I want a new kit for schools and hobby shops: a small crawling robot that a child of eight or up builds and then watches creep over a desk, stretching and shortening like an inchworm. The works should stay in plain view, because the teacher has to explain them. We'd pack about 50,000 a year. The kit's parts should cost us no more than 5 euros, cells not counted.

It runs on two AA cells, 3 V, since every school has those. Each wriggle should change its length by at least 40 mm so that the back row sees it, at somewhere between half and two wriggles a second. I'd like the builder to choose between a short and a long stride. It has to make headway one way on a smooth desk, not just rock on the spot. Keep it inside 200 mm long, 80 mm wide and 120 mm high in any position, and under 150 g with the cells in. Somebody will rest a hand on top, so 10 N there mustn't bend anything.

We're a craft-kit workshop with a sheet laser. Anything that needs a tool gets made outside, and I'll pay for six new tools at most. We don't assemble: the child does all of it with a screwdriver and bare hands, no glue and no soldering.

---

**Getting 40 mm out of a small crank**

The body has to change length by 40 mm with works a child can follow. My first idea is two halves that slide in each other, but a slider needs a crank of 20 mm throw, so a disc well over 40 mm across, and a sliding fit that the child must align. The other idea is two frames hinged at the top, standing as an upside-down V. The feet are much farther from the hinge than the drive, so the V multiplies a small crank. I take the V.

I put the crank axis 26.5 mm from the hinge on one frame and a cross shaft 19 mm from it on the other, joined by links of 30.5 mm. With 6 mm of throw, crank and link in line give 24.5 and 36.5 mm between the two axes, which puts the V at 63 and 105 degrees. The axles sit 92 mm down the frames and 8 mm inward, so the wheelbase goes from about 82 to 137 mm, 55 mm a turn. A second set of holes at 10 mm throw gives 50 to 125 degrees and about 92 mm. That is the long stride: the builder only chooses a hole.

**Making it go one way**

The V on four free wheels would only breathe. Bristle feet need a surface to catch on, and a desk has none. Ratchet wheels would work, but they bring a pawl, another tool and fiddly steps. A gear train to the axle would have to span 66 mm. A rubber band spans it in one bought piece, so I run one on each side from the crank hub to the axle of the motor frame.

The band rides on a 7.2 mm seat at the hub and on the bare 2 mm axle. With its 0.9 mm thickness that is 8.1 / 2.9, or 2.8 turns of the axle per turn of the crank. On the 30 mm rim the ratio would be over 9, and the band would mostly slip. The price is that a band urges and doesn't force: I estimate 0.2 N of pull from the two.

**Motor and load**

The hinge rises 21 mm as the V closes on the short stride and 37 mm on the long one. If I put the whole weight of 1.3 N at the hinge, which is pessimistic, lifting takes 1.3 × 37 / π = 15 N mm on average over the rising half turn, with a peak near 24 if the crank turns so that closing takes the longer part of the turn; the other way the peak is near 40. The bands add up to 0.2 N × 13.75 mm × 2.8 = 8 N mm. A yellow TT gear motor, 1:48, turns at 100 rpm free on 3 V and stalls at about 40 N mm. At 3 V that covers the long stride's 24 + 8 = 32, but below 3 × 32 / 40 = 2.4 V it may stall, and with the leads swapped 40 + 8 = 48 may stall it even on fresh cells. So the tabs must be marked red and black, and the outer holes moved inward if the cells tire too soon. It has a shaft end on each side, so it drives two cranks, and it comes complete at a price no gearbox of mine could match.

Next the resting hand. On the long stride, fully open, each frame carries 5.65 N at a foot 78 mm out from the hinge. The link line passes 10.2 mm from the hinge, so the links carry 5.65 × 78 / 10.2 = 43 N together. With a link on each side that is 22 N each, 13.65 mm outside the middle of the plate that holds the cross shaft: 295 N mm, or 375 MPa in 2 mm wire. Drawn C45, which yields above 500 MPa, stands that. A single link would double it, and 1.5 mm wire would see about 890 MPa, so it is two links and 2 mm wire everywhere.

**Flat parts without tools**

Five shapes are flat: two motor plates, the battery plate, the deck and the link. Moulding them would take five tools on top of the five I need anyway, and the limit is six. In 1 mm steel the four side plates would add about 45 g and break the mass limit. Laser-cut 2.5 mm plywood needs no tool, weighs about 3 g a plate, and its holes at 2.25 mm serve as the bearings. No bought bearings also helps the price.

The side plates start from one outline, 22.6 mm wide like the gearbox. The motor plates clamp the gearbox with two M3 bolts. One has a small slot for the hook of the motor's strap, the other a 25.5 × 12.6 mm window that shows the motor. The battery plates run outside them with 0.5 mm of play, and are cut away for 60 mm so that a bought two-cell holder, with its own knife switch and leads, sinks in.

The deck under the holder has to meet the battery plates at a right angle. A 2.3 mm screw into the edge of 2.5 mm plywood would split it, and glue is out. Two stamped angle brackets in 0.5 mm steel let every screw go in through a face. Their 3 mm screws pass 0.5 mm of steel and 2.5 mm of wood and end flush.

**The tooled parts**

The fifth tool is that bracket's die; the other four are moulds. The pulley is acetal: crank, band hub and shaft socket in one piece, with two slides for its grooves. The bush is soft TPU with a 1.8 mm bore that pushes onto the wire. One shape does all 14 places, on hinge, cross shaft, crank pins and driven axle. The wheel is a PP hub with a TPE tyre. A plywood wheel would sit on only 2.5 mm of axle and wobble, where the moulded hub has a bore 8 mm deep.

Hubs and crank pins are press fits, tight only at the bottom of the bore, so the wire is guided before it needs force. I estimate a push of 40 N. The wire is cut to length, tumbled and plated, and the ends that go into hard plastic are knurled.

Across the robot the order is tight: motor plate, bush, band, hub. The band runs from 15.5 to 16.8 mm off the middle, between the bush at 15.15 and the hub's nose at 17, and 1.1 mm outside the nuts and bolt heads. The free axle has no bushes and floats 2 mm each way until a nose meets the plywood, with the tyre still 1 mm clear of the holder.

**Leads and building order**

The two leads pass out through the holder's upper end wall, then under the hinge and in a loose loop to the motor. The wall takes any pull on the black lead, which bends round it. The red one runs straight out from the fuse, so its joint there takes the pull until the holder's maker gives it a bend too. The child twists the bare ends through the motor's tabs first, while these are free all round. Then the motor plates are bolted on, the battery frame is screwed together, and the hinge shaft joins the two. The driven axle, pulleys and bands follow, then the holder, crank pins, cross shaft, free axle, wheels, links and last the cells. Both crank pins must go into matching holes, or the two links fight each other. Cells change from outside with nothing removed. For a new band, the wheel, the link's two outer bushes and the link come off on that side.

**Check against the brief**

- Length change of 40 mm: met by calculation. On the short stride the wheels move 55 mm apart, but with the robot shut the plate corners and the switch blade stick out past the tyres. Measured each way from the hinge, the robot is 58.7 + 63.3 = 122 mm long shut and 82.2 + 82.2 = 164 mm open, a change of 42 mm. A throw of 5 mm would load the motor a little less, but give only 35 mm. The long stride gives about 76 mm, if it passes its test.
- Pace: met on fresh cells by calculation. It is at most 1.7 a second; under 23 N mm the motor still turns at 42 rpm, 0.7 a second.
- Choice of stride: drawn as two sets of holes, but not shown for the long one. That is to be tested, for motor margin and because the lead loops may touch the desk; if they do, they need a clip.
- Headway one way: to be tested. The bands may slip as the frames move; without slip it could reach some 0.4 m/s, quick for a desk. Against either, the axle needs a thicker seat under the band, which grips better and turns slower.
- Size: met. Worst case is the long stride: 184 mm with the switch blade upright, 106 mm high. It is 70 mm wide over the cross shaft, and 75 mm with the switch blade swung right back.
- Mass under 150 g: met by estimate as drawn, 133 g with cells; to be weighed again with the guards.
- 10 N on top: to be tested. By calculation the wire holds with the V fully open at dead centre; elsewhere in the turn the load tries to drive the gearbox backwards, through its plastic shaft and teeth, with up to 40 × 11.3 / 1.3 = 350 N mm. What these bear has to be worked out; if it is too little, the crank needs a slipping clutch.
- Six tools: met, five.
- Screwdriver and hands: no glue or solder. Whether an eight-year-old manages the 40 N pushes, whether the twisted motor joints stay sound, and whether the red lead's joint at the fuse stands a tug, is to be tested.
- 5 euros: not costed. The bought motor and holder, untooled plywood, plain holes and the single bush serve it; quotes must be added up before release, guards included.
- 50,000 a year: not shown. Seven plywood pieces a kit make 350,000, and our laser's hours for them have to be reckoned.
- Works in plain view: met for cranks, links and bands, missed for the gears in their yellow case. The motor's maker must be asked for a clear one.

The open works leave two dangers: fingers can reach between the moving frames and links, and a stalled motor draws 1 A until the switch is lifted. Clear guards, cut from sheet on our own laser, must cover the cranks and links from the sides, and a thin clear film that bends with the V must close the gap below the hinge, where a stiff guard would hit the desk as the hinge sinks. Their shape has to be worked out within the 80 mm width, the 120 mm height and the 17 g still free, and they add to the price. The holder comes with a resettable fuse in its plus lead, next to the cells, that carries 1 A and trips at the 2 A the leads bear; one that trips on a 1 A stall carries only some 0.5 A, and the long stride takes 23 / 40 × 1 A = 0.6 A as it lifts. So a motor stalled until the cells are flat must stay cool enough to touch, or come with a thermal cut-out. Both need a toy-safety test before we sell it.

Keeping a child's fingers out of the works is therefore missed: the model that follows has neither the guards nor the film yet, and I won't release the kit until both are in.

design.py (build123d, millimetres) builds the pieces and their assembly, and ends with product, the parts list, where each made piece names the folder of its shop programs. Its other words: bodies: what moves as one, the first standing still; joins: how the copies of a body hold; joints: a tree, each at 0 in the pose drawn; holds_by: the pair that keeps a setting, or hand, or load; flexible: thin and springy; stops: copies that meet at the end of a range; loops: pins that close a linkage; couples: gears, screws, belts and cables; rolls: how it runs on the floor; rocks: how it rocks; cables: drawn only; order: each copy with the way it comes from, and how far; show: about six seconds of the product at work; along: threaded on before the wire is fixed; bends: pressed aside as the other moves; in_place: wound, tied or threaded where it sits; yearly: how many are made in a year; spec: the ratings, loads, sizes and flows of such a product; drives: what moves each axis. Part 1 of 2:

FILE: design.py
"""A crawling robot kit of laser-cut plywood, driven by one gear motor through two cranks and two rubber bands."""
from math import acos, atan2, ceil, cos, degrees, floor, hypot, pi, radians, sin, tan

from build123d import *


# Each frame has its origin on the hinge: u runs down the plates to the foot, v toward their outer edge.
# Linkage
CRANK_U = 26.5  # hinge to gearbox output
BOSS_RADII = (6, 10)  # a pin in the inner boss opens the V from 63 to 105 degrees, in the outer one from 50 to 125
CRANK_R = BOSS_RADII[0]
CROSS_U = 19  # hinge to cross shaft
LINK_PITCH = 30.5
CRANK_ANGLE = 63
AXLE_U, AXLE_V = 92, -8

# Plywood
PLY = 2.5
PLATE_W, PLATE_END, FOOT_R = 22.6, 95.5, 1.5
HEAD_R, HEAD_U, HEAD_BLEND = 12.4, 7.2, 7
RUN_HOLE, PILOT = 2.25, 1.8
OUTPUT_HOLE = 7.5
LOBE_R, BOLT_HOLE = 4, 3.2
SLOT_L, SLOT_W = 2.8, 5.4
WINDOW_U, WINDOW_L, WINDOW_W, WINDOW_R = 67.3, 25.5, 12.6, 0.8
RECESS_U, RECESS_L, RECESS_V = 54.3, 60, -0.4
LINK_W = 10.3
DECK_L = 50
SIDE_PLAY = 0.5  # between a motor plate and a battery plate
END_PLAY = 0.15  # between a bush and the plywood, set by pushing the bush on
CUT_PLAY = 0.2  # beside each laser-cut edge of deck and recess

# Shafts and bushes
SHAFT_D, SHAFT_CHAMFER = 2, 0.2
HINGE_L, CROSS_L, AXLE_L, PIN_L = 40, 70, 50, 15
PUSH_BORE, LEAD_IN = 1.98, 0.3  # a wheel or a crank pin goes on with about 40 N
AXLE_GRIP, PIN_GRIP = 4, 2  # the tight part at the bottom of each bore
AXLE_GUIDE, PIN_GUIDE = 2.1, 2.02  # the bore above it
AXLE_KNURL, PIN_KNURL = 3, 1.8  # fine straight knurls on the ends that are pressed into plastic
BUSH_D, BUSH_BORE, BUSH_L, BUSH_EDGE = 5.6, 1.8, 3, 0.4
DRAFT = 0.6  # of the mouldings

# Flat-ended tapping screws for the plywood: each takes its whole thickness and stays inside it
SCREW_D, SCREW_PITCH, SCREW_HEAD_D, SCREW_HEAD_H, SCREW_END = 2.3, 0.8, 4, 1.6, 0.25
BRACKET_SCREW_L, HOLDER_SCREW_L = 3, 4

# Angle bracket
BRACKET_T, BRACKET_R, BRACKET_W, BRACKET_LEG, BRACKET_CORNER = 0.5, 0.4, 10.5, 10.2, 1
BRACKET_HOLE, BRACKET_PITCH, BRACKET_ROWS = 2.4, 5.2, (2.6, 7.6)

# Pulley, measured outward from the back of its hub
PULLEY_D, PULLEY_INSIDE, PULLEY_ROOT, PULLEY_LAND = 30, 25, 27.2, 0.8
PULLEY_BACK, PULLEY_WEB, PULLEY_RIM, PULLEY_TOP = 2.5, 1.2, 4.2, 8.5
PULLEY_HUB_D, BOSS_D, PULLEY_EDGE = 8.4, 4.4, 0.3  # hub, inner and outer boss run into each other
PIN_DEPTH = 5
BAND_SEAT_D, BAND_FLANGE_D, BAND_FLANGE_T = 7.2, 9, 0.8  # the band's groove behind the dish
PULLEY_RIM_RIB, PULLEY_RIB_L, DISH_DRAFT = 2.8, 2.5, 1.5
PULLEY_SCREW_HOLE, SOCKET_PLAY = 2.2, 0.1

# Wheel, measured outward from its back
TYRE_D, TYRE_W, TYRE_EDGE = 27.5, 7.8, 0.8
TYRE_STRETCH = 0.5  # under the drum's and the rim's size
TREAD_COUNT, TREAD_DEPTH, TREAD_GROOVE, TREAD_SLANT = 36, 0.15, 0.5, 40
TREAD_RINGS = 4.8  # between the two grooves that run round it
DRUM_D, DRUM_WALL, DRUM_L, HUB_WEB = 24, 1, 6.8, 1.1
RIM_D, RIM_WALL, HUB_W = 20, 1.2, 8
HUB_BOSS_D, HUB_RIB, HUB_RIB_H, AXLE_DEPTH = 4.4, 1.1, 3, 6
HUB_NOSE = 2  # the boss meets the plywood while the tyre is still 1 clear of the holder
SPOKES, SPOKE_RIB, SPOKE_TOP = 5, 0.95, 7.7
HUB_WINDOW = [(3.5, 0.7), (6.4, 2.8), (8.3, 1.4)]  # one side, from the centre outward
CAP_D, STUD_D, STUD_R = 2.2, 0.9, 1.85
DISC_D, DISC_TOP, PIT_D, PIT_DEPTH, PITS = 13, 6.5, 0.5, 0.1, [(4.5, 0), (5.6, 1), (5.6, -1)]  # the mock brake disc behind the spokes

# Rubber band
BAND_T, BAND_W = 0.9, 1.3  # as stretched, by 47 %

# TT gear motor, bought complete. Its gearbox, with its origin on the output shaft: x toward the motor, z along the shaft
BOX_FRONT, BOX_BACK, BOX_W, BOX_HALF, BOX_CORNER, BOX_WALL, BOX_EDGE = -11.2, 25.8, 22.6, 9.5, 4, 1.2, 0.5
NECK_END, NECK_WALL = 37, 1
LUG_L, LUG_W, LUG_HALF, LUG_HOLE = 5, 5, 1.5, 2.8
BOLT_X, BOLT_PITCH, BOX_BOLT_HOLE, BOLT_BOSS_D = 20.5, 17.5, 3.2, 5.2
HOOK_X, HOOK_L, HOOK_W, HOOK_TOP = 32.4, 2.2, 4.8, 10.4
PEGS, PEG_D, PEG_H, PEG_BOSS_D, PEG_PLAY = [(-8.2, 8.3), (7, 9.4)], 1.6, 1.5, 3.5, 0.1
BOX_SCREW_X, BOX_SCREW_Y, BOX_SCREW_Z, BOX_SCREW_BOSS = 23, 5.7, 7.6, 4.6
BOX_SCREW_D, BOX_SCREW_PITCH, BOX_SCREW_L = 1.7, 0.6, 14
BOX_SCREW_HEAD, BOX_SCREW_HOLE, BOX_SCREW_PILOT, BOX_SCREW_DEPTH = 3.5, 1.8, 1.2, 8
OUTPUT_D, OUTPUT_FLATS, OUTPUT_HALF, FLAT_L, OUTPUT_PILOT = 5.4, 3.7, 18.5, 4, 1.6
OUTPUT_BORE, SECOND_PLAY, OUTPUT_BOSS_D, OUTPUT_COLLAR_D = 5.6, 0.06, 7.4, 7.6
GEAR_PIN_X, GEAR_PIN_L, GEAR_PIN_TOP, GEAR_PIN_SEAT, GEAR_BORE, GEAR_HUB_D = 11.25, 16, 8.7, 2, 2.05, 3.9
STRAP_T, STRAP_W, STRAP_R, STRAP_TIP, STRAP_CORNER, STRAP_SPREAD = 0.7, 11, 2.5, 28.5, 3, 1

# Gears as (teeth, profile shift, from z, to z): 26/8 x 36/9 x 28/16 x 30/14 = 48.75 to 1
# The bearings' play opens the centres by 0.1 at most; the contact ratio is then still 1.1 or more.
MODULE, PRESSURE, BACKLASH = 0.5, 20, 0.06
ADDENDUM, SHORT_ADDENDUM, FEW_TEETH = 1, 0.9, 10  # the smallest pinions are topped, or their teeth would be pointed
GEAR_PLAY = 0.1  # at each of a stack's three thrust faces; with all of it taken up, wheels that overlap still pass by 0.3
MOTOR_PINION = (8, 0.4, 0, 4.5)  # pushed on the plain shaft with 25 MPa of hoop stress; it slips at 60 N mm
CROWN_PINION = (9, 0.4, -3, 1.2)
SECOND_WHEEL, SECOND_PINION = (36, -0.4, -1.2, 0.8), (16, 0.35, 0.8, 5.5)
THIRD_WHEEL, THIRD_PINION = (28, 0.15, 3.3, 5), (14, 0.35, 5, 7.5)
OUTPUT_WHEEL = (30, 0.15, 5.6, 7.6)
CROWN_TEETH, CROWN_RADII, CROWN_BACK, CROWN_TIP = 26, (6.2, 7.1), -4.3, -1.8
CROWN_TOOTH = (1.1, 0.35)  # width at the root and at the tip

# Its size 130 motor, with its origin on the front face: x toward the end cap
MOTOR_D, MOTOR_FLATS, CAN_L, CAN_WALL, MOTOR_L, MOTOR_PLAY = 20.1, 15.1, 20.5, 0.5, 25, 0.1
NOSE_D, NOSE_L, TAIL_D, TAIL_L, CAP_EDGE, CAP_WALL = 6, 1.6, 7, 2, 2, 1.2
KEY_W, KEY_L, EAR_W, EAR_L = 4, 2, 0.9, 3.2  # the cap's keys in the can's notches, with a slit on each side of a tab
MOTOR_SHAFT_OUT, MOTOR_BEARING = 9, 2.06
STACK_D, STACK_X, STACK_L, POLE_W, SHOE_T, POLE_GAP, CORE_D = 13, 5.5, 9, 2, 1, 2, 4.4
COIL_T, COIL_RADII = 1.2, (2.3, 4.9)
MAGNET_BORE, MAGNET_X, MAGNET_L, MAGNET_W = 13.8, 3.5, 13, 11
COMMUTATOR_D = 4
BRUSH_X, BRUSH_W, BRUSH_T, TAB_Z, TAB_Y, TAB_HOLE = 22, 2.4, 0.25, 6.2, 9.3, 1.2

# Battery holder with knife switch and leads, bought complete. Origin in the middle of its underside: x toward the foot, z up
TRAY_L, TRAY_W, TRAY_H, TRAY_CORNER = RECESS_L - 2 * CUT_PLAY, 32, 15.5, 3
TRAY_FLOOR, TRAY_END, TRAY_SIDE = 1.2, 2, 1.15
CELL_D, CELL_L, CELL_Y, CELL_Z = 14.3, 50.3, 7.6, 9.1  # IEC LR6 cells
LIP_FROM, LIP_TO, LIP_CORNERS = 8.6, 24, (2.5, 1.2)  # corners: at the finger notch, at the end
LIP_BARB = 1.3  # the thinnest LR6 cell, 13.7, still has to bend the lips by 0.6
FIN_T, FIN_L, FIN_TOP_L, FIN_H, FIN_SLOT, FIN_SLOT_Z = 0.7, 10, 6.5, 14, 1.4, 9
STOP_Y, STOP_T = (12.1, 13.2), 1  # the rib on which the shut blade rests
SADDLE_X, SADDLE_T, SADDLE_W, SADDLE_H = 20, 1, 7, 2.8
TRAY_SCREW_X, TRAY_FOOT_D, TRAY_SCREW_HOLE, HEAD_ROOM = 14, 5, 2.5, 5
SEAT_D, SEAT_DEPTH, EYELET_HOLE = 6.4, 1.2, 2.7  # all bare metal lies below the wall's face, out of a coin's reach
PAD_W, TAG_WINDOW, LEAD_HOLE = 7, 5, 2  # under the plus eyelet; behind each crimp; for each lead
STRIP_T = 0.4  # blade, contact and tags
FUSE_X, FUSE_L, FUSE_H = 5.3, 3.5, 1.2  # X: from the upper wall to the end where both leads enter
EYELET_D, EYELET_BORE, EYELET_HEAD_D, EYELET_HEAD_H, EYELET_ROLL_D, EYELET_ROLL_H, EYELET_FLOOR = 2.6, 1.6, 5.5, 0.5, 4.2, 0.4, 0.4
PETALS, PETAL_SLIT = 5, 0.4  # the eyelet's tail splits as it is set
WASHER_D = 5.5  # it presses the blade with 20 N
# Conical spring, 8.5 long when free and 3.8 as fitted: 1.5 N/mm, 7 N on the cell. Its eye is riveted under an eyelet's head.
SPRING_WIRE, SPRING_EYE_D, SPRING_BASE_D, SPRING_TIP_D, SPRING_COILS = 0.6, 3.3, 7.9, 4.8, 3  # diameters of the wire's centre line
TAG_D, TAG_NECK, CRIMP_W, CRIMP_H, CRIMP, GRIP_D, GRIP, GRIP_Z = 5, 1.6, 2.4, 1.5, (2.8, 4.1), 2.3, (4.5, 5.6), 0.55  # barrels: from, to
BLADE_W, BLADE_L, BLADE_RIB = 5.3, 29.3, (12.5, 26, 1.6, 0.4)  # rib: from, to, width, height
BLADE_OPEN, BLADE_SHUT = 109, 156  # from the far side, over the top
# The shut blade bends the leaf by 0.3 (6 N). Its dimple lifts it 0.25 more and snaps in behind its nose: 3 to 4 N at the blade's tip.
DIMPLE_AT, DIMPLE_R, DIMPLE_H = (10, 1.3), 0.8, 0.25
LEAF_X, LEAF_W, LEAF_ROOT, LEAF_R, CONTACT_D, CONTACT_FOOT = 5.7, 2.4, -3.3, 0.8, 6.4, -7
LEAF = [(14, 4.5), (-44, 1.6), (65, 1)]  # each bend, and the straight after it

# Leads
LEAD_D, CORE_WIRE, LEAD_Y = 1.6, 0.5, 1.5
# Along the holder's floor, as (from its upper wall, y): the black lead, then the red one into the fuse and out of it
LEAD_INSIDE = [(0.7, 6.3), (1.3, 3.3), (0, 1.5)]
FUSE_IN = [(0.7, 6.3), (1.6, 3.9), (3.2, 3.2), (FUSE_X, 3.2)]
FUSE_OUT = [(FUSE_X, 1.3), (2.5, 1.3), (0, 1.5)]
# As (u, v, y): out of the holder in the battery frame, then their loops in the motor frame
LEAD_OUT = [(19, 3.6, 1.4), (14.5, 0, 1.2), (16, -5.5, 1.2), (23, -11.5, 2), (31, -19, 2)]
RED_LOOP = [(40, -35, -3), (52, -40, -1), (67, -38, -1), (78, -30, -1), (84, -19, -1), (87, -5, -2), (86, 4, -4), (82, 9, -6.5)]
BLACK_LOOP = [(38, -39, -1), (42, -44, -5), (53, -46, -8), (65, -42, -11), (75, -34, -11), (81, -27, -9), (82.5, -19, -7.5), (80.5, -14, -7)]
# The bare end, from the insulation through the hole of a motor tab and twice round itself, measured from that hole
TWIST = [(2.4, 1.4, 0.8), (0.8, 0.5, 0.9), (0, 0, 0), (0.3, 0.7, -0.7), (0.6, 1.7, 0), (0.9, 1.1, 1.3), (1.4, 0.3, 0.9),
         (1.4, 1, 0.3), (1.5, 1.6, 1), (1.9, 0.9, 1.4), (2.1, 0.6, 0.6)]

# Places that follow from the sizes
MOTOR_PLATE_Y = BOX_HALF + PLY  # outer faces
BATTERY_PLATE_Y = MOTOR_PLATE_Y + SIDE_PLAY + PLY
PULLEY_Y = OUTPUT_HALF - FLAT_L
PIN_Y = PULLEY_Y + PULLEY_TOP - PIN_DEPTH
LINK_Y = PULLEY_Y + PULLEY_TOP + BUSH_L + END_PLAY
BAND_Y = PULLEY_Y + (BAND_FLANGE_T + PULLEY_BACK - BAND_W) / 2  # 1 outside the nuts and the bolt heads, between bush and wheel
WHEEL_Y = AXLE_L / 2 - AXLE_DEPTH
BOLT_U = CRANK_U + BOLT_X
DECK_W = 2 * (BATTERY_PLATE_Y - PLY - CUT_PLAY)
DECK_SCREW_Y = BATTERY_PLATE_Y - BRACKET_ROWS[1]
BOX_INSIDE = BOX_HALF - BOX_WALL
NECK_HALF = (MOTOR_FLATS + MOTOR_PLAY) / 2 + NECK_WALL
END_X = TRAY_L / 2 - TRAY_END  # inner face of an end wall
SIDE_Y = TRAY_W / 2 - TRAY_SIDE
SIDE_H = CELL_Z - BLADE_W / 2  # the blade, swung right back, lies on the side wall
SEAT_WALL = TRAY_END - SEAT_DEPTH
PAD_T = WASHER_T = SPRING_WIRE  # so that one eyelet fits all four places
EYELET_GRIP = SPRING_WIRE + SEAT_WALL + STRIP_T
SPRING_L = 2 * END_X - CELL_L - EYELET_HEAD_H - PAD_T - STRIP_T
LEAD_Z = TRAY_FLOOR + LEAD_HOLE / 2
FUSE_W = CELL_Y - (SADDLE_W + FIN_T) / 2  # it sits tight between a fin and a saddle
FUSE_Y = (FIN_T + FUSE_W) / 2
SLOPE = tan(radians(DRAFT))
STANDING = (Align.CENTER, Align.CENTER, Align.MIN)


def polar(r, angle):
    return r * cos(radians(angle)), r * sin(radians(angle))


def crank_pin(crank):
    """Where the crank pin stands in the motor frame."""
    u, v = polar(CRANK_R, crank)
    return CRANK_U + u, v


def opening(crank):
    """The angle between the frames at this angle of the crank."""
    u, v = crank_pin(crank)
    reach = hypot(u, v)
    return degrees(acos((reach**2 + CROSS_U**2 - LINK_PITCH**2) / (2 * reach * CROSS_U)) - atan2(v, u))


# Plywood pieces
def plate_blank():
    """The strip that all four side plates share: round head, square foot, hinge hole and two axle holes."""
    with BuildSketch() as blank:
        with Locations((HEAD_U, 0)):
            Circle(HEAD_R)
            Rectangle(PLATE_END - HEAD_U, PLATE_W, align=(Align.MIN, Align.CENTER))
        Rectangle(3 * PLATE_END, PLATE_W, mode=Mode.INTERSECT)
        fillet(blank.vertices().group_by(Axis.X)[-1], FOOT_R)
        fillet([v for v in blank.vertices() if v.X < HEAD_U and abs(v.Y) > 1], HEAD_BLEND)
        with Locations((0, 0), (AXLE_U, AXLE_V), (AXLE_U, -AXLE_V)):
            Circle(RUN_HOLE / 2, mode=Mode.SUBTRACT)
    return blank.sketch


def motor_plate_blank():
    with BuildSketch() as blank:
        add(plate_blank())
        with Locations((BOLT_U, BOLT_PITCH / 2), (BOLT_U, -BOLT_PITCH / 2)):
            Circle(LOBE_R)
            Circle(BOLT_HOLE / 2, mode=Mode.SUBTRACT)
        with Locations((CRANK_U, 0)):
            Circle(OUTPUT_HOLE / 2, mode=Mode.SUBTRACT)
    return blank.sketch


def make_slot_plate():
    with BuildPart() as plate:
        with BuildSketch():
            add(motor_plate_blank())
            with Locations((CRANK_U + HOOK_X, 0)):  # room for the strap's hook
                Rectangle(SLOT_L, SLOT_W, mode=Mode.SUBTRACT)
        extrude(amount=PLY)
    return plate.part


def make_window_plate():
    with BuildPart() as plate:
        with BuildSketch():
            add(motor_plate_blank())
            with Locations((WINDOW_U, 0)):
                RectangleRounded(WINDOW_L, WINDOW_W, WINDOW_R, mode=Mode.SUBTRACT)
        extrude(amount=PLY)
    return plate.part


def make_battery_plate():
    with BuildPart() as plate:
        with BuildSketch():
            add(plate_blank())
            with Locations((RECESS_U, RECESS_V)):  # the holder sinks in here
                Rectangle(RECESS_L, PLATE_W, align=(Align.CENTER, Align.MIN), mode=Mode.SUBTRACT)
            with Locations((CROSS_U, 0)):
                Circle(RUN_HOLE / 2, mode=Mode.SUBTRACT)
            with Locations((RECESS_U, -BRACKET_ROWS[1])), GridLocations(BRACKET_PITCH, 0, 2, 1):
                Circle(PILOT / 2, mode=Mode.SUBTRACT)
        extrude(amount=PLY)
    return plate.part


def make_deck():
    with BuildPart() as deck:
        with BuildSketch():
            Rectangle(DECK_L, DECK_W)
            with GridLocations(BRACKET_PITCH, 2 * DECK_SCREW_Y, 2, 2):  # pilot holes
                Circle(PILOT / 2, mode=Mode.SUBTRACT)
            with GridLocations(2 * TRAY_SCREW_X, 0, 2, 1):
                Circle(PILOT / 2, mode=Mode.SUBTRACT)
        extrude(amount=PLY)
    return deck.part


def make_link():
    with BuildPart() as link:
        with BuildSketch():
            SlotCenterPoint((LINK_PITCH / 2, 0), (0, 0), LINK_W)
            with Locations((0, 0), (LINK_PITCH, 0)):
                Circle(RUN_HOLE / 2, mode=Mode.SUBTRACT)
        extrude(amount=PLY)
    return link.part


# Steel pieces
def shaft(length):
    with BuildPart() as rod:
        Cylinder(SHAFT_D / 2, length, align=STANDING)
        chamfer(rod.edges().filter_by(GeomType.CIRCLE), SHAFT_CHAMFER)
    return rod.part


def make_hinge_shaft():
    return shaft(HINGE_L)


def make_cross_shaft():
    return shaft(CROSS_L)


def make_axle():
    return shaft(AXLE_L)


def make_crank_pin():
    return shaft(PIN_L)


def make_bracket():
    """Origin in the inside corner; one leg lies along y and one stands along z."""
    with BuildPart() as bracket:
        with BuildSketch(Plane.YZ) as section:
            with Locations((-BRACKET_T, -BRACKET_T)):
                Rectangle(BRACKET_LEG + BRACKET_T, BRACKET_LEG + BRACKET_T, align=Align.MIN)
            Rectangle(BRACKET_LEG, BRACKET_LEG, align=Align.MIN, mode=Mode.SUBTRACT)
            fillet(section.vertices().sort_by_distance((0, 0))[0], BRACKET_R)
            fillet(section.vertices().sort_by_distance((-1, -1))[0], BRACKET_R + BRACKET_T)
        extrude(amount=BRACKET_W / 2, both=True)
        fillet(bracket.edges().filter_by(Axis.Z).group_by(Axis.Y)[-1] + bracket.edges().filter_by(Axis.Y).group_by(Axis.Z)[-1], BRACKET_CORNER)
        for leg in (Plane.XY, Plane.XZ):
            with BuildSketch(leg):
                with Locations([(0, row) for row in BRACKET_ROWS]), GridLocations(BRACKET_PITCH, 0, 2, 1):
                    Circle(BRACKET_HOLE / 2)
            extrude(amount=BRACKET_T, both=True, mode=Mode.SUBTRACT)
    return bracket.part


# Moulded kit pieces
def drafted_hole(diameter, depth):
    """Cut by a core pin that comes from below; the diameter is that of its tip."""
    Cone(diameter / 2 + depth * SLOPE, diameter / 2, depth, align=STANDING, mode=Mode.SUBTRACT)


def make_bush():
    bore = BUSH_BORE / 2
    with BuildPart() as bush:
        with BuildSketch(Plane.XZ) as section:
            Polygon((bore, 0), (BUSH_D / 2, 0), (BUSH_D / 2 - BUSH_L * SLOPE, BUSH_L), (bore, BUSH_L), align=None)
            fillet(section.vertices().group_by(Axis.Y)[-1].sort_by(Axis.X)[-1], BUSH_EDGE)
            chamfer(section.vertices().group_by(Axis.X)[0], LEAD_IN)
        revolve(axis=Axis.Z)
    return bush.part


def push_seat(depth, grip, guide):
    """A blind bore that guides a 2 mm shaft all the way and is tight only at the bottom."""
    Hole(PUSH_BORE / 2, depth)
    CounterSinkHole(guide / 2, PUSH_BORE / 2 + LEAD_IN, depth - grip, 90)


def two_flats(diameter, across):
    with BuildSketch() as section:
        Circle(diameter / 2)
        Rectangle(diameter, across, mode=Mode.INTERSECT)
    return section.sketch


def make_pulley():
    outer, inner, root = PULLEY_D / 2, PULLEY_INSIDE / 2, PULLEY_ROOT / 2
    web, front, middle = PULLEY_BACK + PULLEY_WEB, PULLEY_BACK + PULLEY_RIM, PULLEY_BACK + PULLEY_RIM / 2
    seat, flange = BAND_SEAT_D / 2, BAND_FLANGE_D / 2
    bosses = [polar(r, 90 * arm) for r in BOSS_RADII for arm in range(4)]
    flare = (PULLEY_TOP - web) * tan(radians(DISH_DRAFT))
    with BuildPart() as pulley:
        with BuildSketch(Plane.XZ) as section:  # hub with the band's groove, web and grooved rim
            Polygon((0, 0), (flange - BAND_FLANGE_T * SLOPE, 0), (flange, BAND_FLANGE_T), (seat, BAND_FLANGE_T + (flange - seat) * SLOPE),
                    (seat, PULLEY_BACK), (outer, PULLEY_BACK + (outer - seat) * SLOPE),
                    (outer, PULLEY_BACK + PULLEY_LAND), (root, middle - PULLEY_LAND / 2), (root, middle + PULLEY_LAND / 2),
                    (outer, front - PULLEY_LAND), (outer, front), (inner, front), (inner - flare, web),
                    (PULLEY_HUB_D / 2, web), (PULLEY_HUB_D / 2 - flare, PULLEY_TOP), (0, PULLEY_TOP), align=None)
            fillet([v for v in section.vertices() if v.X > inner - flare / 2 and abs(v.Y - middle) > PULLEY_RIM / 2 - PULLEY_EDGE], PULLEY_EDGE)
        revolve(axis=Axis.Z)
        with Locations(Pos(Z=web)), Locations(bosses):
            Cone(BOSS_D / 2 + flare / 2, BOSS_D / 2 - flare / 2, PULLEY_TOP - web, align=STANDING)
        with BuildSketch(Plane.XY.offset(web)):  # ribs from the outer bosses to the rim
            with PolarLocations(inner - 1, 4):
                Rectangle(PULLEY_RIB_L, PULLEY_RIM_RIB)
        extrude(amount=front - 2 * PULLEY_EDGE - web, taper=DISH_DRAFT)
        with Locations(Pos(Z=PULLEY_TOP)):
            with Locations(bosses):  # a pin stops on the web
                push_seat(PIN_DEPTH, PIN_GRIP, PIN_GUIDE)
            with Locations(Rot(X=180)):
                drafted_hole(PULLEY_SCREW_HOLE, PULLEY_TOP - FLAT_L)
        # socket for the 5.4 x 3.7 shaft of a TT gear motor
        extrude(two_flats(OUTPUT_D + SOCKET_PLAY, OUTPUT_FLATS + SOCKET_PLAY), FLAT_L, taper=DRAFT, mode=Mode.SUBTRACT)
    return pulley.part


def hub_window(frame=0):
    with BuildSketch() as window:
        Polygon(*[(x, -y) for x, y in HUB_WINDOW], *HUB_WINDOW[::-1], align=None)
        if frame:
            offset(amount=frame, kind=Kind.INTERSECTION)
    return window.sketch


def make_hub():
    drum, rim, back = DRUM_D / 2, RIM_D / 2, DRUM_L - HUB_WEB
    with BuildPart() as hub:
        with BuildSketch(Plane.XZ) as section:  # axle boss, web, drum and rim
            Polygon((0, -HUB_NOSE), (HUB_BOSS_D / 2, -HUB_NOSE), (HUB_BOSS_D / 2 + (back + HUB_NOSE) * SLOPE, back),
                    (drum - DRUM_WALL - back * SLOPE, back), (drum - DRUM_WALL, 0), (drum, 0), (drum - DRUM_L * SLOPE, DRUM_L), (rim, DRUM_L), (rim, HUB_W),
                    (rim - RIM_WALL, HUB_W), (rim - RIM_WALL, DRUM_L), (CAP_D / 2, DRUM_L), (CAP_D / 2, SPOKE_TOP), (0, SPOKE_TOP), align=None)
            fillet(section.vertices().group_by(Axis.Y)[-1], LEAD_IN)
        revolve(axis=Axis.Z)
        with BuildSketch(Plane.XY.offset(back)):  # ribs behind the spokes
            with PolarLocations(drum / 2, SPOKES, 180 / SPOKES):
                Rectangle(drum - 1.5 * DRUM_WALL, HUB_RIB)
        extrude(amount=-HUB_RIB_H, taper=DRAFT)
        with BuildSketch(Plane.XY.offset(DRUM_L)):  # each window has a raised frame; two frames make a forked spoke
            with PolarLocations(0, SPOKES):
                add(hub_window(SPOKE_RIB))
            Circle(rim - RIM_WALL / 2, mode=Mode.INTERSECT)
        extrude(amount=SPOKE_TOP - DRUM_L)
        with BuildSketch(Plane.XY.offset(DRUM_L)):
            with PolarLocations(STUD_R, SPOKES, 180 / SPOKES):
                Circle(STUD_D / 2)
        extrude(amount=(SPOKE_TOP - DRUM_L) * 2 / 3)
        with BuildSketch(Plane.XY.offset(DISC_TOP)):
            with PolarLocations(0, SPOKES):
                add(hub_window())
        extrude(amount=HUB_W, mode=Mode.SUBTRACT)
        with BuildSketch(Plane.XY.offset(back)):  # the windows are open beyond the disc
            with PolarLocations(0, SPOKES):
                add(hub_window())
            Circle(DISC_D / 2, mode=Mode.SUBTRACT)
        extrude(amount=HUB_W, mode=Mode.SUBTRACT)
        with Locations(Pos(Z=DISC_TOP)), PolarLocations(0, SPOKES), Locations(PITS):
            Hole(PIT_D / 2, PIT_DEPTH)
        with Locations(Pos(Z=-HUB_NOSE) * Rot(X=180)):
            push_seat(AXLE_DEPTH + HUB_NOSE, AXLE_GRIP, AXLE_GUIDE)
    return hub.part


def make_tyre():
    outer, seat, lip = TYRE_D / 2, (DRUM_D - TYRE_STRETCH) / 2, (RIM_D - TYRE_STRETCH) / 2
    with BuildPart() as tyre:
        with BuildSketch(Plane.XZ) as section:
            Polygon((seat, 0), (outer, 0), (outer, TYRE_W), (lip, TYRE_W), (lip, DRUM_L), (seat - DRUM_L * SLOPE, DRUM_L), align=None)
            fillet(section.vertices().group_by(Axis.X)[-1], TYRE_EDGE)
            with Locations((outer, TYRE_W / 2)), GridLocations(0, TREAD_RINGS, 1, 2):
                Rectangle(2 * TREAD_DEPTH, TREAD_GROOVE / 2, mode=Mode.SUBTRACT)
        revolve(axis=Axis.Z)
        with BuildSketch(Plane.YZ.offset(outer - TREAD_DEPTH), mode=Mode.PRIVATE) as tread:  # a chevron between two shoulder notches
            reach, rise = TYRE_W / 5, TYRE_W / 5 * tan(radians(TREAD_SLANT))
            with Locations((-rise / 2, TYRE_W / 2)):
                Polygon((0, 0), (rise, -reach), (rise + TREAD_GROOVE, -reach), (TREAD_GROOVE, 0), (rise + TREAD_GROOVE, reach), (rise, reach), align=None)
            with Locations((0, 0), (0, TYRE_W)):
                Rectangle(TREAD_GROOVE, 2 * reach)
        grooves = extrude(tread.sketch, 2 * TREAD_DEPTH, dir=(1, 0, 0), mode=Mode.PRIVATE)
        with PolarLocations(0, TREAD_COUNT):
            add(grooves, mode=Mode.SUBTRACT)
    return tyre.part


def make_band():
    """Stretched from the pulley's hub, at the origin, to the axle on +x."""
    span = hypot(AXLE_U - CRANK_U, AXLE_V)
    lean = degrees(acos((BAND_SEAT_D - SHAFT_D) / 2 / span))
    with BuildPart() as band:
        for grow, mode in ((BAND_T, Mode.ADD), (0, Mode.SUBTRACT)):
            large, small = BAND_SEAT_D / 2 + grow, SHAFT_D / 2 + grow
            with BuildSketch():
                with BuildLine():
                    a = CenterArc((0, 0), large, lean, 360 - 2 * lean)
                    b = CenterArc((span, 0), small, -lean, 2 * lean)
                    Line(a @ 1, b @ 0)
                    Line(b @ 1, a @ 0)
                make_face()
            extrude(amount=BAND_W, mode=mode)
    return band.part


# The gear motor is bought as one unit; these are its parts.
def gear_outline(teeth, shift):
    """Involute teeth, the first on +x."""
    pitch, alpha = MODULE * teeth / 2, radians(PRESSURE)
    addendum = SHORT_ADDENDUM if teeth < FEW_TEETH else ADDENDUM
    base, root, tip = pitch * cos(alpha), pitch + MODULE * (shift - 1.25), pitch + MODULE * (shift + addendum)
    start = max(base, root)

    def half(r):
        roll = acos(min(base / r, 1))
        return degrees((pi / 2 + 2 * shift * tan(alpha) - BACKLASH / MODULE) / teeth + tan(alpha) - alpha - tan(roll) + roll)

    flank = (start, (start + tip) / 2, tip)
    edges = []
    for tooth in range(teeth):
        at, gap = 360 * tooth / teeth, 360 / teeth
        for side in (-1, 1):
            edges.append(Edge.make_three_point_arc(*[polar(r, at + side * half(r)) for r in flank]))
            if root < start:
                edges.append(Edge.make_line(polar(root, at + side * half(start)), polar(start, at + side * half(start))))
        edges.append(Edge.make_line(polar(tip, at - half(tip)), polar(tip, at + half(tip))))
        edges.append(Edge.make_line(polar(root, at + half(start)), polar(root, at + gap - half(start))))
    return Face(Wire(edges))


def toothed(gear):
    teeth, shift, low, high = gear
    return Solid.extrude(gear_outline(teeth, shift).moved(Pos(Z=low)), (0, 0, high - low))


def make_motor_pinion():
    with BuildPart() as pinion:
        add(toothed(MOTOR_PINION))
        with Locations(Pos(Z=MOTOR_PINION[3])):
            CounterSinkHole(PUSH_BORE / 2, SHAFT_D / 2 + SHAFT_CHAMFER, counter_sink_angle=90)
    return pinion.part


def make_crown_gear():
    face, (inner, outer), (wide, narrow) = CROWN_PINION[2], CROWN_RADII, CROWN_TOOTH
    with BuildPart() as crown:
        with BuildSketch(Plane.YZ.offset(inner)):
            Polygon((-wide / 2, face), (wide / 2, face), (narrow / 2, CROWN_TIP), (-narrow / 2, CROWN_TIP), align=None)
        tooth = extrude(amount=outer - inner, mode=Mode.PRIVATE)
        with PolarLocations(0, CROWN_TEETH):
            add(tooth)
        with BuildSketch(Plane.XY.offset(CROWN_BACK)):
            Circle(hypot(outer, 0.6 * wide))
        extrude(amount=face - CROWN_BACK)
        add(toothed(CROWN_PINION))
        with BuildSketch(Plane.XY.offset(CROWN_PINION[3])):  # spacer under the third gear
            Circle(MODULE * (CROWN_PINION[0] - 1.75) / 2)
        extrude(amount=THIRD_WHEEL[2] - GEAR_PLAY - CROWN_PINION[3])
        Hole(GEAR_BORE / 2)
    return crown.part


def output_radius(z):
    """Full size where the flats begin, drafted from the gear to each end."""
    return OUTPUT_D / 2 + (PULLEY_Y - z * (1 if z > OUTPUT_WHEEL[2] else -1)) * SLOPE


def make_second_gear():
    low, high = SECOND_WHEEL[2], SECOND_PINION[3]
    with BuildPart() as gear:
        add([toothed(SECOND_WHEEL), toothed(SECOND_PINION)])
        with Locations(Pos(Z=high) * Rot(X=180)):  # the bore follows the shaft's draft
            drafted_hole(2 * output_radius(low) + SECOND_PLAY, high - low)
    return gear.part


def make_third_gear():
    with BuildPart() as gear:
        add([toothed(THIRD_WHEEL), toothed(THIRD_PINION)])
        Hole(GEAR_BORE / 2)
    return gear.part


def make_output_shaft():
    low, high, pilot = OUTPUT_WHEEL[2], OUTPUT_WHEEL[3], OUTPUT_PILOT / 2
    with BuildPart() as output:
        with BuildSketch(Plane.XZ) as section:  # cored from both ends for the pulley screws
            Polygon((pilot, -OUTPUT_HALF), *[(output_radius(z), z) for z in (-OUTPUT_HALF, low, high, OUTPUT_HALF)],
                    (pilot, OUTPUT_HALF), (pilot - OUTPUT_HALF * SLOPE, 0), align=None)
            chamfer([v for v in section.vertices() if abs(v.Y) > PULLEY_Y and v.X > OUTPUT_PILOT], LEAD_IN)
        revolve(axis=Axis.Z)
        with BuildSketch(Plane.YZ):
            flat = OUTPUT_FLATS / 2
            Polygon((flat, PULLEY_Y), (OUTPUT_D, PULLEY_Y), (OUTPUT_D, OUTPUT_HALF), (flat - FLAT_L * SLOPE, OUTPUT_HALF), align=None)
            mirror(about=Plane.YZ)
            mirror(about=Plane.XZ)
        extrude(amount=OUTPUT_D, both=True, mode=Mode.SUBTRACT)
        with BuildSketch(Plane.XY.offset(low)):
            add(gear_outline(*OUTPUT_WHEEL[:2]))
            Circle(OUTPUT_FLATS / 2, mode=Mode.SUBTRACT)
        extrude(amount=high - low)
        with BuildSketch(Plane.XY.offset(high)):  # thrust collar under the lid
            Circle(OUTPUT_COLLAR_D / 2)
            Circle(OUTPUT_FLATS / 2, mode=Mode.SUBTRACT)
        extrude(amount=BOX_INSIDE - GEAR_PLAY - high)
    return output.part


def both_sides(*spots):
    return [(x, side * y) for x, y in spots for side in (1, -1)]


def gear_room():
    """The hollow of a gearbox half, less the columns that stand in it."""
    with BuildPart() as room:
        with BuildSketch():
            with Locations((BOX_FRONT + BOX_WALL, 0)):
                Rectangle(BOX_BACK - BOX_FRONT - 2 * BOX_WALL, BOX_W - 2 * BOX_WALL, align=(Align.MIN, Align.CENTER))
        extrude(amount=BOX_INSIDE, taper=DRAFT)
        corner = BOX_FRONT + BOX_WALL, BOX_W / 2 - BOX_WALL
        for spots, diameter in ((PEGS, PEG_BOSS_D), ([corner], PEG_BOSS_D), ([(BOLT_X, BOLT_PITCH / 2)], BOLT_BOSS_D),
                                ([(BOX_SCREW_X, BOX_SCREW_Y)], BOX_SCREW_BOSS), ([(BOX_BACK - BOX_WALL - 1, BOLT_PITCH / 2)], BOLT_BOSS_D)):
            with Locations(both_sides(*spots)):
                Cone(diameter / 2, diameter / 2 + BOX_INSIDE * SLOPE, BOX_INSIDE, align=STANDING, mode=Mode.SUBTRACT)
    return room.part


def gearbox_half():
    """What base and lid share, with the parting face on z = 0 and the outer face up."""
    with BuildPart() as half:
        with BuildSketch(Plane.YZ.offset(BOX_BACK - BOX_WALL)):  # neck
            add(two_flats(MOTOR_D + MOTOR_PLAY + 2 * NECK_WALL, 2 * NECK_HALF))
        extrude(amount=NECK_END)
        with BuildSketch():
            Rectangle(2 * NECK_END, 2 * BOX_W)
        extrude(amount=BOX_HALF, taper=DRAFT, mode=Mode.INTERSECT)
        with BuildSketch() as outline:  # gear case
            with Locations((BOX_FRONT, 0)):
                Rectangle(BOX_BACK - BOX_FRONT, BOX_W, align=(Align.MIN, Align.CENTER))
            fillet(outline.vertices().group_by(Axis.X)[0], BOX_CORNER)
        extrude(amount=BOX_HALF, taper=DRAFT)
        fillet(half.edges().group_by(Axis.Z)[-1], BOX_EDGE)
        with Locations((BOX_FRONT - LUG_L / 2, 0)):
            with Locations((BOX_WALL / 4, 0)):
                Box(LUG_L + BOX_WALL / 2, LUG_W, LUG_HALF, align=STANDING)
            Cylinder(LUG_HOLE / 2, LUG_HALF, align=STANDING, mode=Mode.SUBTRACT)
        with BuildSketch(Plane.XZ):  # the strap slides up the ramp and drops behind the hook
            near, far = HOOK_X - HOOK_L / 2, HOOK_X + HOOK_L / 2
            Polygon((near, NECK_HALF), (far, NECK_HALF), (far, NECK_HALF + STRAP_T / 2), (HOOK_X - HOOK_L / 6, HOOK_TOP), (near, HOOK_TOP), align=None)
        extrude(amount=HOOK_W / 2, both=True)
        add(gear_room(), mode=Mode.SUBTRACT)
        with BuildSketch(Plane.YZ.offset(BOX_BACK - BOX_HALF * SLOPE)):  # seat of a size 130 motor
            add(two_flats(MOTOR_D + MOTOR_PLAY, MOTOR_FLATS + MOTOR_PLAY))
        seat = extrude(amount=NECK_END, mode=Mode.PRIVATE)
        with BuildSketch():
            with Locations((BOX_BACK - BOX_HALF * SLOPE, 0)):
                Rectangle(NECK_END, 2 * BOX_W, align=(Align.MIN, Align.CENTER))
        add(seat & extrude(amount=BOX_HALF, taper=DRAFT, mode=Mode.PRIVATE), mode=Mode.SUBTRACT)
        with BuildSketch(Plane.YZ.offset(BOX_BACK)):
            Circle((NOSE_D + MOTOR_PLAY) / 2)
        extrude(amount=-1.5 * BOX_WALL, mode=Mode.SUBTRACT)
        with Locations(both_sides((BOLT_X, BOLT_PITCH / 2))):
            drafted_hole(BOX_BOLT_HOLE, BOX_HALF)
    return half.part


def make_gearbox_base():
    shoulder, step = GEAR_PLAY - SECOND_WHEEL[2], GEAR_PLAY - CROWN_BACK
    with BuildPart() as base:
        add(gearbox_half())
        for x, diameter, top in ((0, OUTPUT_BOSS_D, shoulder), (GEAR_PIN_X, GEAR_HUB_D, step)):  # the gears rest on these
            with Locations((x, 0, top)):
                Cone(diameter / 2, diameter / 2 + (BOX_INSIDE - top) * SLOPE, BOX_INSIDE - top, align=STANDING)
        with Locations((0, 0, shoulder)):
            drafted_hole(OUTPUT_BORE, BOX_HALF - shoulder)
        with Locations(Plane((GEAR_PIN_X, 0, step), z_dir=(0, 0, -1))):
            CounterSinkHole(GEAR_PIN_SEAT / 2, SHAFT_D / 2 + SHAFT_CHAMFER, GEAR_PIN_L + LEAD_IN - GEAR_PIN_TOP - step, 90)
        with Locations(both_sides((BOX_SCREW_X, BOX_SCREW_Y))):
            drafted_hole(BOX_SCREW_PILOT, BOX_SCREW_DEPTH)
        with Locations(Rot(X=180)), Locations(both_sides(*PEGS)):
            Cone(PEG_D / 2, PEG_D / 2 - PEG_PLAY, PEG_H, align=STANDING)
    return base.part


def make_gearbox_lid():
    top = THIRD_PINION[3] + GEAR_PLAY
    with BuildPart() as lid:
        add(gearbox_half())
        with Locations((GEAR_PIN_X, 0, top)):
            Cylinder(GEAR_HUB_D / 2, BOX_INSIDE - top, align=STANDING)
            Cylinder(GEAR_PIN_SEAT / 2, GEAR_PIN_TOP - top, align=STANDING, mode=Mode.SUBTRACT)
        Hole(OUTPUT_BORE / 2)
        with Locations(both_sides((BOX_SCREW_X, BOX_SCREW_Y))):
            drafted_hole(BOX_SCREW_HOLE, BOX_SCREW_Z)
            with Locations(Pos(Z=BOX_HALF)):
                Hole(BOX_SCREW_HEAD / 2, BOX_HALF - BOX_SCREW_Z)
        with Locations(Rot(X=180)), Locations(both_sides(*PEGS)):
            Hole((PEG_D + PEG_PLAY) / 2, PEG_H + LEAD_IN)
    return lid.part


def strap_half_width(x):
    """Across the inside of the strap's legs, which spread toward their tips."""
    return NECK_HALF + (NECK_END - x) * tan(radians(STRAP_SPREAD))


def make_strap():
    end = BOX_BACK + MOTOR_L
    with BuildPart() as strap:
        with BuildSketch(Plane.XZ):
            for grow, mode in ((STRAP_T, Mode.ADD), (0, Mode.SUBTRACT)):
                with BuildSketch(mode=mode) as loop:
                    tip, heel = strap_half_width(STRAP_TIP) + grow, strap_half_width(end) + grow
                    Polygon((STRAP_TIP, -tip), (end + grow, -heel), (end + grow, heel), (STRAP_TIP, tip), align=None)
                    fillet(loop.vertices().group_by(Axis.X)[-1], STRAP_R + grow)
        extrude(amount=STRAP_W, both=True)
        with BuildSketch() as legs:
            with Locations((STRAP_TIP, 0)):
                Rectangle(NECK_END, STRAP_W, align=(Align.MIN, Align.CENTER))
            fillet(legs.vertices().group_by(Axis.X)[0], STRAP_CORNER)
        extrude(amount=BOX_W, both=True, mode=Mode.INTERSECT)
        with Locations((HOOK_X + LEAD_IN / 2, 0, 0)):
            Box(HOOK_L + LEAD_IN, HOOK_W + LEAD_IN, 2 * BOX_W, mode=Mode.SUBTRACT)
        with Locations(Plane.YZ.offset(end)):
            Hole(TAIL_D / 2 + MOTOR_PLAY)
    return strap.part


def cap_keys():
    with BuildPart() as keys:
        for side in (1, -1):
            with BuildSketch(Plane.XZ.offset(side * MOTOR_D / 2)):
                with Locations((CAN_L, 0)):
                    Rectangle(2 * KEY_L, KEY_W)
                    with GridLocations(0, KEY_W - EAR_W, 1, 2):
                        SlotOverall(2 * EAR_L, EAR_W)
            extrude(amount=1.5 * CAN_WALL, both=True)
    return keys.part


def make_motor_can():
    with BuildPart() as can:
        with BuildSketch(Plane.YZ):
            add(two_flats(MOTOR_D, MOTOR_FLATS))
        extrude(amount=CAN_L)
        fillet(can.edges().group_by(Axis.X)[0], CAN_WALL)
        with BuildSketch(Plane.YZ):
            Circle(NOSE_D / 2)
        extrude(amount=-NOSE_L)
        with BuildSketch(Plane.YZ.offset(CAN_WALL)):
            add(two_flats(MOTOR_D - 2 * CAN_WALL, MOTOR_FLATS - 2 * CAN_WALL))
        extrude(amount=CAN_L, mode=Mode.SUBTRACT)
        add(cap_keys(), mode=Mode.SUBTRACT)
        with Locations(Plane.YZ):
            Hole(MOTOR_BEARING / 2)
    return can.part


def make_motor_magnet():
    with BuildPart() as magnet:
        with BuildSketch(Plane.YZ.offset(MAGNET_X)):
            Circle(MOTOR_D / 2 - CAN_WALL)
            Circle(MAGNET_BORE / 2, mode=Mode.SUBTRACT)
            Rectangle(MOTOR_D, MAGNET_W, align=(Align.MIN, Align.CENTER), mode=Mode.INTERSECT)
        extrude(amount=MAGNET_L)
    return magnet.part


def make_motor_brush():
    """A leaf on the commutator that runs out through the cap as a solder tab."""
    inner, tip = COMMUTATOR_D / 2, TAB_Y + BRUSH_W / 2
    with BuildPart() as brush:
        with BuildSketch(Plane.YZ):
            Polygon((inner, -inner), (inner + BRUSH_T, -inner), (inner + BRUSH_T, TAB_Z), (tip, TAB_Z), (tip, TAB_Z + BRUSH_T), (inner, TAB_Z + BRUSH_T), align=None)
        extrude(amount=BRUSH_W / 2, both=True)
        fillet(brush.edges().filter_by(Axis.Z).group_by(Axis.Y)[-1], BRUSH_W / 3)
        with Locations((0, TAB_Y, TAB_Z)):
            Hole(TAB_HOLE / 2)
    return brush.part


def make_motor_cap():
    with BuildPart() as cap:
        with BuildSketch(Plane.YZ.offset(CAN_L - EAR_L)):
            add(two_flats(MOTOR_D, MOTOR_FLATS))
        extrude(amount=EAR_L)
        add(cap_keys(), mode=Mode.INTERSECT)
        with BuildSketch(Plane.YZ.offset(CAN_L)):
            add(two_flats(MOTOR_D, MOTOR_FLATS))
        extrude(amount=MOTOR_L - CAN_L)
        fillet(cap.edges().group_by(Axis.X)[-1], CAP_EDGE)
        with BuildSketch(Plane.YZ.offset(MOTOR_L)):
            Circle(TAIL_D / 2)
        extrude(amount=TAIL_L)
        with BuildSketch(Plane.YZ.offset(CAN_L)):
            add(two_flats(MOTOR_D - 2 * CAP_WALL, 2 * (TAB_Z + BRUSH_T)))
        extrude(amount=MOTOR_L - CAN_L - CAP_WALL, mode=Mode.SUBTRACT)
        with Locations((CAN_L, 0, 0)), GridLocations(0, MOTOR_D, 1, 2):  # grooves behind the can's two tabs
            Box(2 * MOTOR_L, CAN_WALL, KEY_W * 0.6, mode=Mode.SUBTRACT)
        with Locations((BRUSH_X, 0, TAB_Z)):
            Box(BRUSH_W, MOTOR_D, BRUSH_T, align=STANDING, mode=Mode.SUBTRACT)
        with Locations(Plane.YZ):
            Hole(MOTOR_BEARING / 2)
    return cap.part


def make_motor_rotor():
    with BuildPart() as rotor:
        with BuildSketch(Plane.YZ.offset(STACK_X)):  # three-pole stack
            Circle(STACK_D / 2)
            Circle(STACK_D / 2 - SHOE_T, mode=Mode.SUBTRACT)
            with PolarLocations(STACK_D / 2, 3, 60):
                Rectangle(STACK_D / 2, POLE_GAP, mode=Mode.SUBTRACT)
            with PolarLocations((STACK_D - SHOE_T) / 4, 3):
                Rectangle((STACK_D - SHOE_T) / 2, POLE_W)
            Circle(CORE_D / 2)
        extrude(amount=STACK_L)
        with BuildSketch(Plane.YZ.offset(-MOTOR_SHAFT_OUT)):
            Circle(SHAFT_D / 2)
        extrude(amount=MOTOR_SHAFT_OUT + MOTOR_L + TAIL_L + CAN_WALL)
        with BuildSketch(Plane.YZ.offset(CAN_WALL + GEAR_PLAY)):  # thrust sleeve
            Circle(COMMUTATOR_D / 2)
        extrude(amount=STACK_X - CAN_WALL - GEAR_PLAY)
    return rotor.part

def make_motor_winding():
    """Three coils and the commutator."""
    inner, outer = COIL_RADII
    with BuildPart() as winding:
        for pole in range(3):
            with BuildSketch(Plane((STACK_X + STACK_L / 2, 0, 0), (1, 0, 0), (0, *polar(1, 120 * pole))).offset(inner)):
                RectangleRounded(STACK_L + 2 * COIL_T, POLE_W + 2 * COIL_T, COIL_T)
                Rectangle(STACK_L, POLE_W, mode=Mode.SUBTRACT)
            extrude(amount=outer - inner)
        with BuildSketch(Plane.YZ.offset(STACK_X + STACK_L + COIL_T / 2)):  # risers
            Circle((inner + outer) / 2)
        extrude(amount=COIL_T)
        with BuildSketch(Plane.YZ.offset(STACK_X + STACK_L)):
            Circle(COMMUTATOR_D / 2)
        extrude(amount=MOTOR_L - CAP_WALL - GEAR_PLAY - STACK_X - STACK_L)
        with Locations(Plane.YZ):
            Hole(SHAFT_D / 2)
    return winding.part


# The battery holder is bought as one unit; these are its parts.
def lips():
    """The side wall curls over its cell on each side of the finger notch."""
    inner = SIDE_Y - CELL_Y
    curl = degrees(acos((CELL_D / 2 - LIP_BARB) / inner))
    with BuildPart() as pair:
        with BuildSketch(Plane.YZ) as section:
            with BuildLine():
                inside = CenterArc((CELL_Y, CELL_Z), inner, 0, curl)
                outside = CenterArc((CELL_Y, CELL_Z), inner + TRAY_SIDE, 0, curl)
                Line(inside @ 1, outside @ 1)
                Polyline(inside @ 0, (SIDE_Y, 0), (TRAY_W / 2, 0), outside @ 0)
            make_face()
        extrude(amount=TRAY_L, both=True)
        with BuildSketch(Plane.XZ) as outline:
            with Locations((LIP_FROM, 0)):
                Rectangle(LIP_TO - LIP_FROM, (outside @ 1).Y + LEAD_IN, align=Align.MIN)
            for corner, radius in zip(outline.vertices().group_by(Axis.Y)[-1].sort_by(Axis.X), LIP_CORNERS):
                fillet(outline.vertices().sort_by_distance(corner)[0], radius)
            mirror(about=Plane.YZ)
        extrude(amount=TRAY_W, both=True, mode=Mode.INTERSECT)
    return pair.part


def blade_edge(y):
    """The height of the shut blade's lower edge."""
    shut = radians(180 - BLADE_SHUT)
    return CELL_Z + (CELL_Y + y) * tan(shut) - BLADE_W / 2 / cos(shut)


def make_tray():
    with BuildPart() as tray:
        with BuildSketch(Plane.YZ) as end:
            Rectangle(TRAY_W, TRAY_H, align=(Align.CENTER, Align.MIN))
            fillet(end.vertices().group_by(Axis.Y)[-1], TRAY_CORNER)
        extrude(amount=TRAY_L / 2, both=True)
        for low, width in ((TRAY_FLOOR, 2 * SIDE_Y), (SIDE_H, 2 * TRAY_W)):  # the bay, then the low side walls
            with Locations(Pos(Z=low)):
                Box(2 * END_X, width, TRAY_H, align=STANDING, mode=Mode.SUBTRACT)
        with BuildSketch():
            with GridLocations(0, 2 * DECK_SCREW_Y, 1, 2):  # a window under each cell; the heads of the deck screws stand in them
                SlotCenterToCenter(BRACKET_PITCH, HEAD_ROOM)
        extrude(amount=TRAY_FLOOR, mode=Mode.SUBTRACT)
        with PolarLocations(0, 2):
            add(lips())
        with BuildSketch(Plane.YZ.offset(SADDLE_X)):  # saddles under the cells
            with GridLocations(2 * CELL_Y, 0, 2, 1):
                Rectangle(SADDLE_W, SADDLE_H, align=(Align.CENTER, Align.MIN))
                with Locations((0, CELL_Z)):
                    Circle(CELL_D / 2, mode=Mode.SUBTRACT)
        extrude(amount=SADDLE_T / 2, both=True)
        mirror(about=Plane.YZ)
        with BuildSketch(Plane.XZ):  # a fin between the cells at each end
            Polygon((END_X - FIN_L, 0), (END_X, 0), (END_X, FIN_H), (END_X - FIN_TOP_L, FIN_H), (END_X - FIN_L, CELL_Z), align=None)
            mirror(about=Plane.YZ)
            with Locations((END_X - FIN_SLOT, FIN_SLOT_Z)):  # the blade shuts into this slot
                Rectangle(FIN_L, FIN_H, align=Align.MIN, mode=Mode.SUBTRACT)
        extrude(amount=FIN_T / 2, both=True)
        with BuildSketch(Plane.YZ.offset(END_X)):  # a ledge for the open blade and a stop for the shut one
            with Locations((-SIDE_Y, 0)):
                Rectangle(SIDE_Y - CELL_Y - SEAT_D / 2, SIDE_H, align=Align.MIN)
            inner, outer = STOP_Y
            Polygon((inner, 0), (outer, 0), (outer, blade_edge(outer)), (inner, blade_edge(inner)), align=None)
        extrude(amount=-STOP_T)
        with BuildSketch(Plane.YZ.offset(-END_X)):  # pad under the plus eyelet
            with Locations((CELL_Y, CELL_Z)):
                Rectangle(PAD_W, PAD_W)
        extrude(amount=PAD_T)
        with GridLocations(2 * TRAY_SCREW_X, 0, 2, 1):  # feet on the deck
            with Locations(Pos(Z=-BRACKET_T)):
                Cylinder(TRAY_FOOT_D / 2, BRACKET_T, align=STANDING)
            Hole(TRAY_SCREW_HOLE / 2)
        for side in (1, -1):
            with BuildSketch(Plane.YZ.offset(side * TRAY_L / 2)):  # sunk seats for the eyelets
                with Locations((0, CELL_Z)), GridLocations(2 * CELL_Y, 0, 2, 1):
                    Circle(SEAT_D / 2)
                    if side < 0:  # which run on down for the tags
                        Rectangle(SEAT_D, CELL_Z - TRAY_FLOOR, align=(Align.CENTER, Align.MAX))
            extrude(amount=-side * SEAT_DEPTH, mode=Mode.SUBTRACT)
            with BuildSketch(Plane.YZ.offset(side * TRAY_L / 2)):
                with Locations((0, CELL_Z)), GridLocations(2 * CELL_Y, 0, 2, 1):
                    Circle(EYELET_HOLE / 2)
            extrude(amount=-side * 2 * TRAY_END, mode=Mode.SUBTRACT)
        with BuildSketch(Plane.YZ.offset(-TRAY_L / 2)):  # each lead goes in behind its crimp and comes out beside the fin
            with Locations((0, TRAY_FLOOR)):
                with GridLocations(2 * CELL_Y, 0, 2, 1):
                    Rectangle(TAG_WINDOW, CELL_Z - TRAY_FLOOR - EYELET_HEAD_D / 2, align=(Align.CENTER, Align.MIN))
                with GridLocations(2 * LEAD_Y, 0, 2, 1):
                    RectangleRounded(LEAD_HOLE, LEAD_HOLE, LEAD_HOLE / 4, align=(Align.CENTER, Align.MIN))
        extrude(amount=TRAY_END + PAD_T, mode=Mode.SUBTRACT)
    return tray.part


def make_fuse():
    """A resettable fuse in its case, with its origin in the middle of the underside."""
    with BuildPart() as fuse:
        Box(FUSE_L, FUSE_W, FUSE_H, align=STANDING)
    return fuse.part


def make_eyelet():
    """As set. Its head is a plus contact, or clamps the eye of a spring."""
    bore, shank, head, roll, end = EYELET_BORE / 2, EYELET_D / 2, EYELET_HEAD_D / 2, EYELET_ROLL_D / 2, -EYELET_GRIP - EYELET_ROLL_H
    with BuildPart() as eyelet:
        with BuildSketch(Plane.XZ) as section:
            Polygon((0, -EYELET_FLOOR), (bore, -EYELET_FLOOR), (bore, end), (roll, end), (roll, -EYELET_GRIP), (shank, -EYELET_GRIP),
                    (shank, 0), (head, 0), (head, EYELET_HEAD_H - LEAD_IN), (head - LEAD_IN, EYELET_HEAD_H), (0, EYELET_HEAD_H), align=None)
            fillet(section.vertices().group_by(Axis.Y)[0], EYELET_ROLL_H / 2)
        revolve(axis=Axis.Z)
        with BuildSketch(Plane.XY.offset(end)):
            with PolarLocations(roll, PETALS, 90):
                Rectangle(2 * (roll - shank), PETAL_SLIT)
        extrude(amount=EYELET_ROLL_H, mode=Mode.SUBTRACT)
    return eyelet.part


def make_spring():
    """As fitted: an eye round the eyelet, a flat spiral out to the base, the cone, and a flat turn on the cell."""
    eye, base, tip, low, high = SPRING_EYE_D / 2, SPRING_BASE_D / 2, SPRING_TIP_D / 2, SPRING_WIRE / 2, SPRING_L - SPRING_WIRE / 2
    flat, top, step = 270, 270 + 360 * SPRING_COILS, 30
    stages = [(-flat, eye, low), (0, eye, low), (flat, base, low), (top, tip, high), (top + flat, eye, high)]  # angle, radius, height
    points = [(*polar(r0 + (r1 - r0) * (a - a0) / (a1 - a0), a), z0 + (z1 - z0) * (a - a0) / (a1 - a0))
              for (a0, r0, z0), (a1, r1, z1) in zip(stages, stages[1:]) for a in range(a0, a1, step)]
    with BuildPart() as spring:
        with BuildLine():
            path = Spline(points)
        with BuildSketch(Plane(path @ 0, z_dir=path % 0)):
            Circle(SPRING_WIRE / 2)
        sweep(is_frenet=True)
    return spring.part


def make_tag():
    """A ring terminal, as crimped: one barrel on the lead's core and one on its insulation."""
    with BuildPart() as tag:
        with BuildSketch():
            Circle(TAG_D / 2)
            Rectangle(TAG_NECK, CRIMP[0], align=(Align.CENTER, Align.MAX))
            Circle(EYELET_HOLE / 2, mode=Mode.SUBTRACT)
        extrude(amount=STRIP_T)
        with BuildSketch(Plane.XZ.offset(CRIMP[0])):
            with Locations((0, STRIP_T / 2)):
                SlotOverall(CRIMP_W, CRIMP_H)
        extrude(amount=CRIMP[1] - CRIMP[0])
        with BuildSketch(Plane.XZ.offset(CRIMP[1])):  # the back that joins the barrels
            with Locations((0, (STRIP_T - CRIMP_H) / 2)):
                Rectangle(TAG_NECK / 2, STRIP_T, align=(Align.CENTER, Align.MIN))
        extrude(amount=GRIP[0] - CRIMP[1])
        with BuildSketch(Plane.XZ.offset(GRIP[0])):
            with Locations((0, GRIP_Z)):
                Circle(GRIP_D / 2)
                Circle(GRIP_D / 2 - STRIP_T, mode=Mode.SUBTRACT)
        extrude(amount=GRIP[1] - GRIP[0])
    return tag.part


def make_blade():
    start, end, width, height = BLADE_RIB
    with BuildPart() as blade:
        with Locations((*DIMPLE_AT, STRIP_T + DIMPLE_H - DIMPLE_R)):
            Sphere(DIMPLE_R, rotation=(90, 0, -90))
        split(bisect_by=Plane.XY.offset(STRIP_T / 2))
        with BuildSketch():
            SlotCenterPoint((BLADE_L / 2, 0), (0, 0), BLADE_W)
            Circle(EYELET_HOLE / 2, mode=Mode.SUBTRACT)
        extrude(amount=STRIP_T)
        for level, mode in ((STRIP_T, Mode.ADD), (0, Mode.SUBTRACT)):  # pressed rib
            with BuildSketch(Plane.XY.offset(level)):
                with Locations(((start + end) / 2, 0)):
                    SlotOverall(end - start + 2 * height, width + 2 * height)
            extrude(amount=height, taper=45, mode=mode)
    return blade.part


def make_contact():
    """An eye under the spring, and a leaf that pinches the shut blade against the end wall and catches its dimple."""
    with BuildPart() as contact:
        with BuildSketch() as flat:
            Circle(CONTACT_D / 2)
            Rectangle(CONTACT_D, -CONTACT_FOOT, align=(Align.CENTER, Align.MAX))
            with Locations((0, CONTACT_FOOT)):
                Rectangle(LEAF_X + LEAF_W / 2, LEAF_ROOT - CONTACT_FOOT, align=Align.MIN)
            fillet(flat.vertices().group_by(Axis.Y)[0], STRIP_T)
            Circle(EYELET_HOLE / 2, mode=Mode.SUBTRACT)
        extrude(amount=STRIP_T)
        with BuildSketch(Plane.YZ.offset(LEAF_X)):
            with BuildLine():
                ends = []
                for level in (0, STRIP_T):
                    at, way = Vector(LEAF_ROOT, level), Vector(1, 0)
                    for angle, straight in LEAF:
                        bend = JernArc(at, way, LEAF_R + (STRIP_T - level if angle > 0 else level), angle)
                        way = bend % 1
                        at = Line(bend @ 1, bend @ 1 + way * straight) @ 1
                    ends.append(at)
                Line(*ends)
                Line((LEAF_ROOT, 0), (LEAF_ROOT, STRIP_T))
            make_face()
        extrude(amount=LEAF_W / 2, both=True)
    return contact.part


def make_wave_washer():
    with BuildPart() as washer:
        Cylinder(WASHER_D / 2, WASHER_T, align=STANDING)
        Hole(EYELET_HOLE / 2)
    return washer.part


# Standard parts
def pan_screw(d, length, head_d, head_h, point):
    with BuildPart() as screw:
        with BuildSketch(Plane.XZ) as section:
            tip = d / 10 if point > d / 2 else d / 2 - point
            Polygon((0, -length), (tip, -length), (d / 2, point - length), (d / 2, 0), (head_d / 2, 0), (head_d / 2, head_h), (0, head_h), align=None)
            fillet(section.vertices().group_by(Axis.Y)[-1].sort_by(Axis.X)[-1], head_h * 0.6)
        revolve(axis=Axis.Z)
        for plane in (Plane.XZ, Plane.YZ):  # cross recess
            with BuildSketch(plane):
                Polygon((-head_d / 10, head_h / 4), (head_d / 10, head_h / 4), (head_d / 3.4, head_h), (-head_d / 3.4, head_h), align=None)
            extrude(amount=head_d / 15, both=True, mode=Mode.SUBTRACT)
    return screw.part
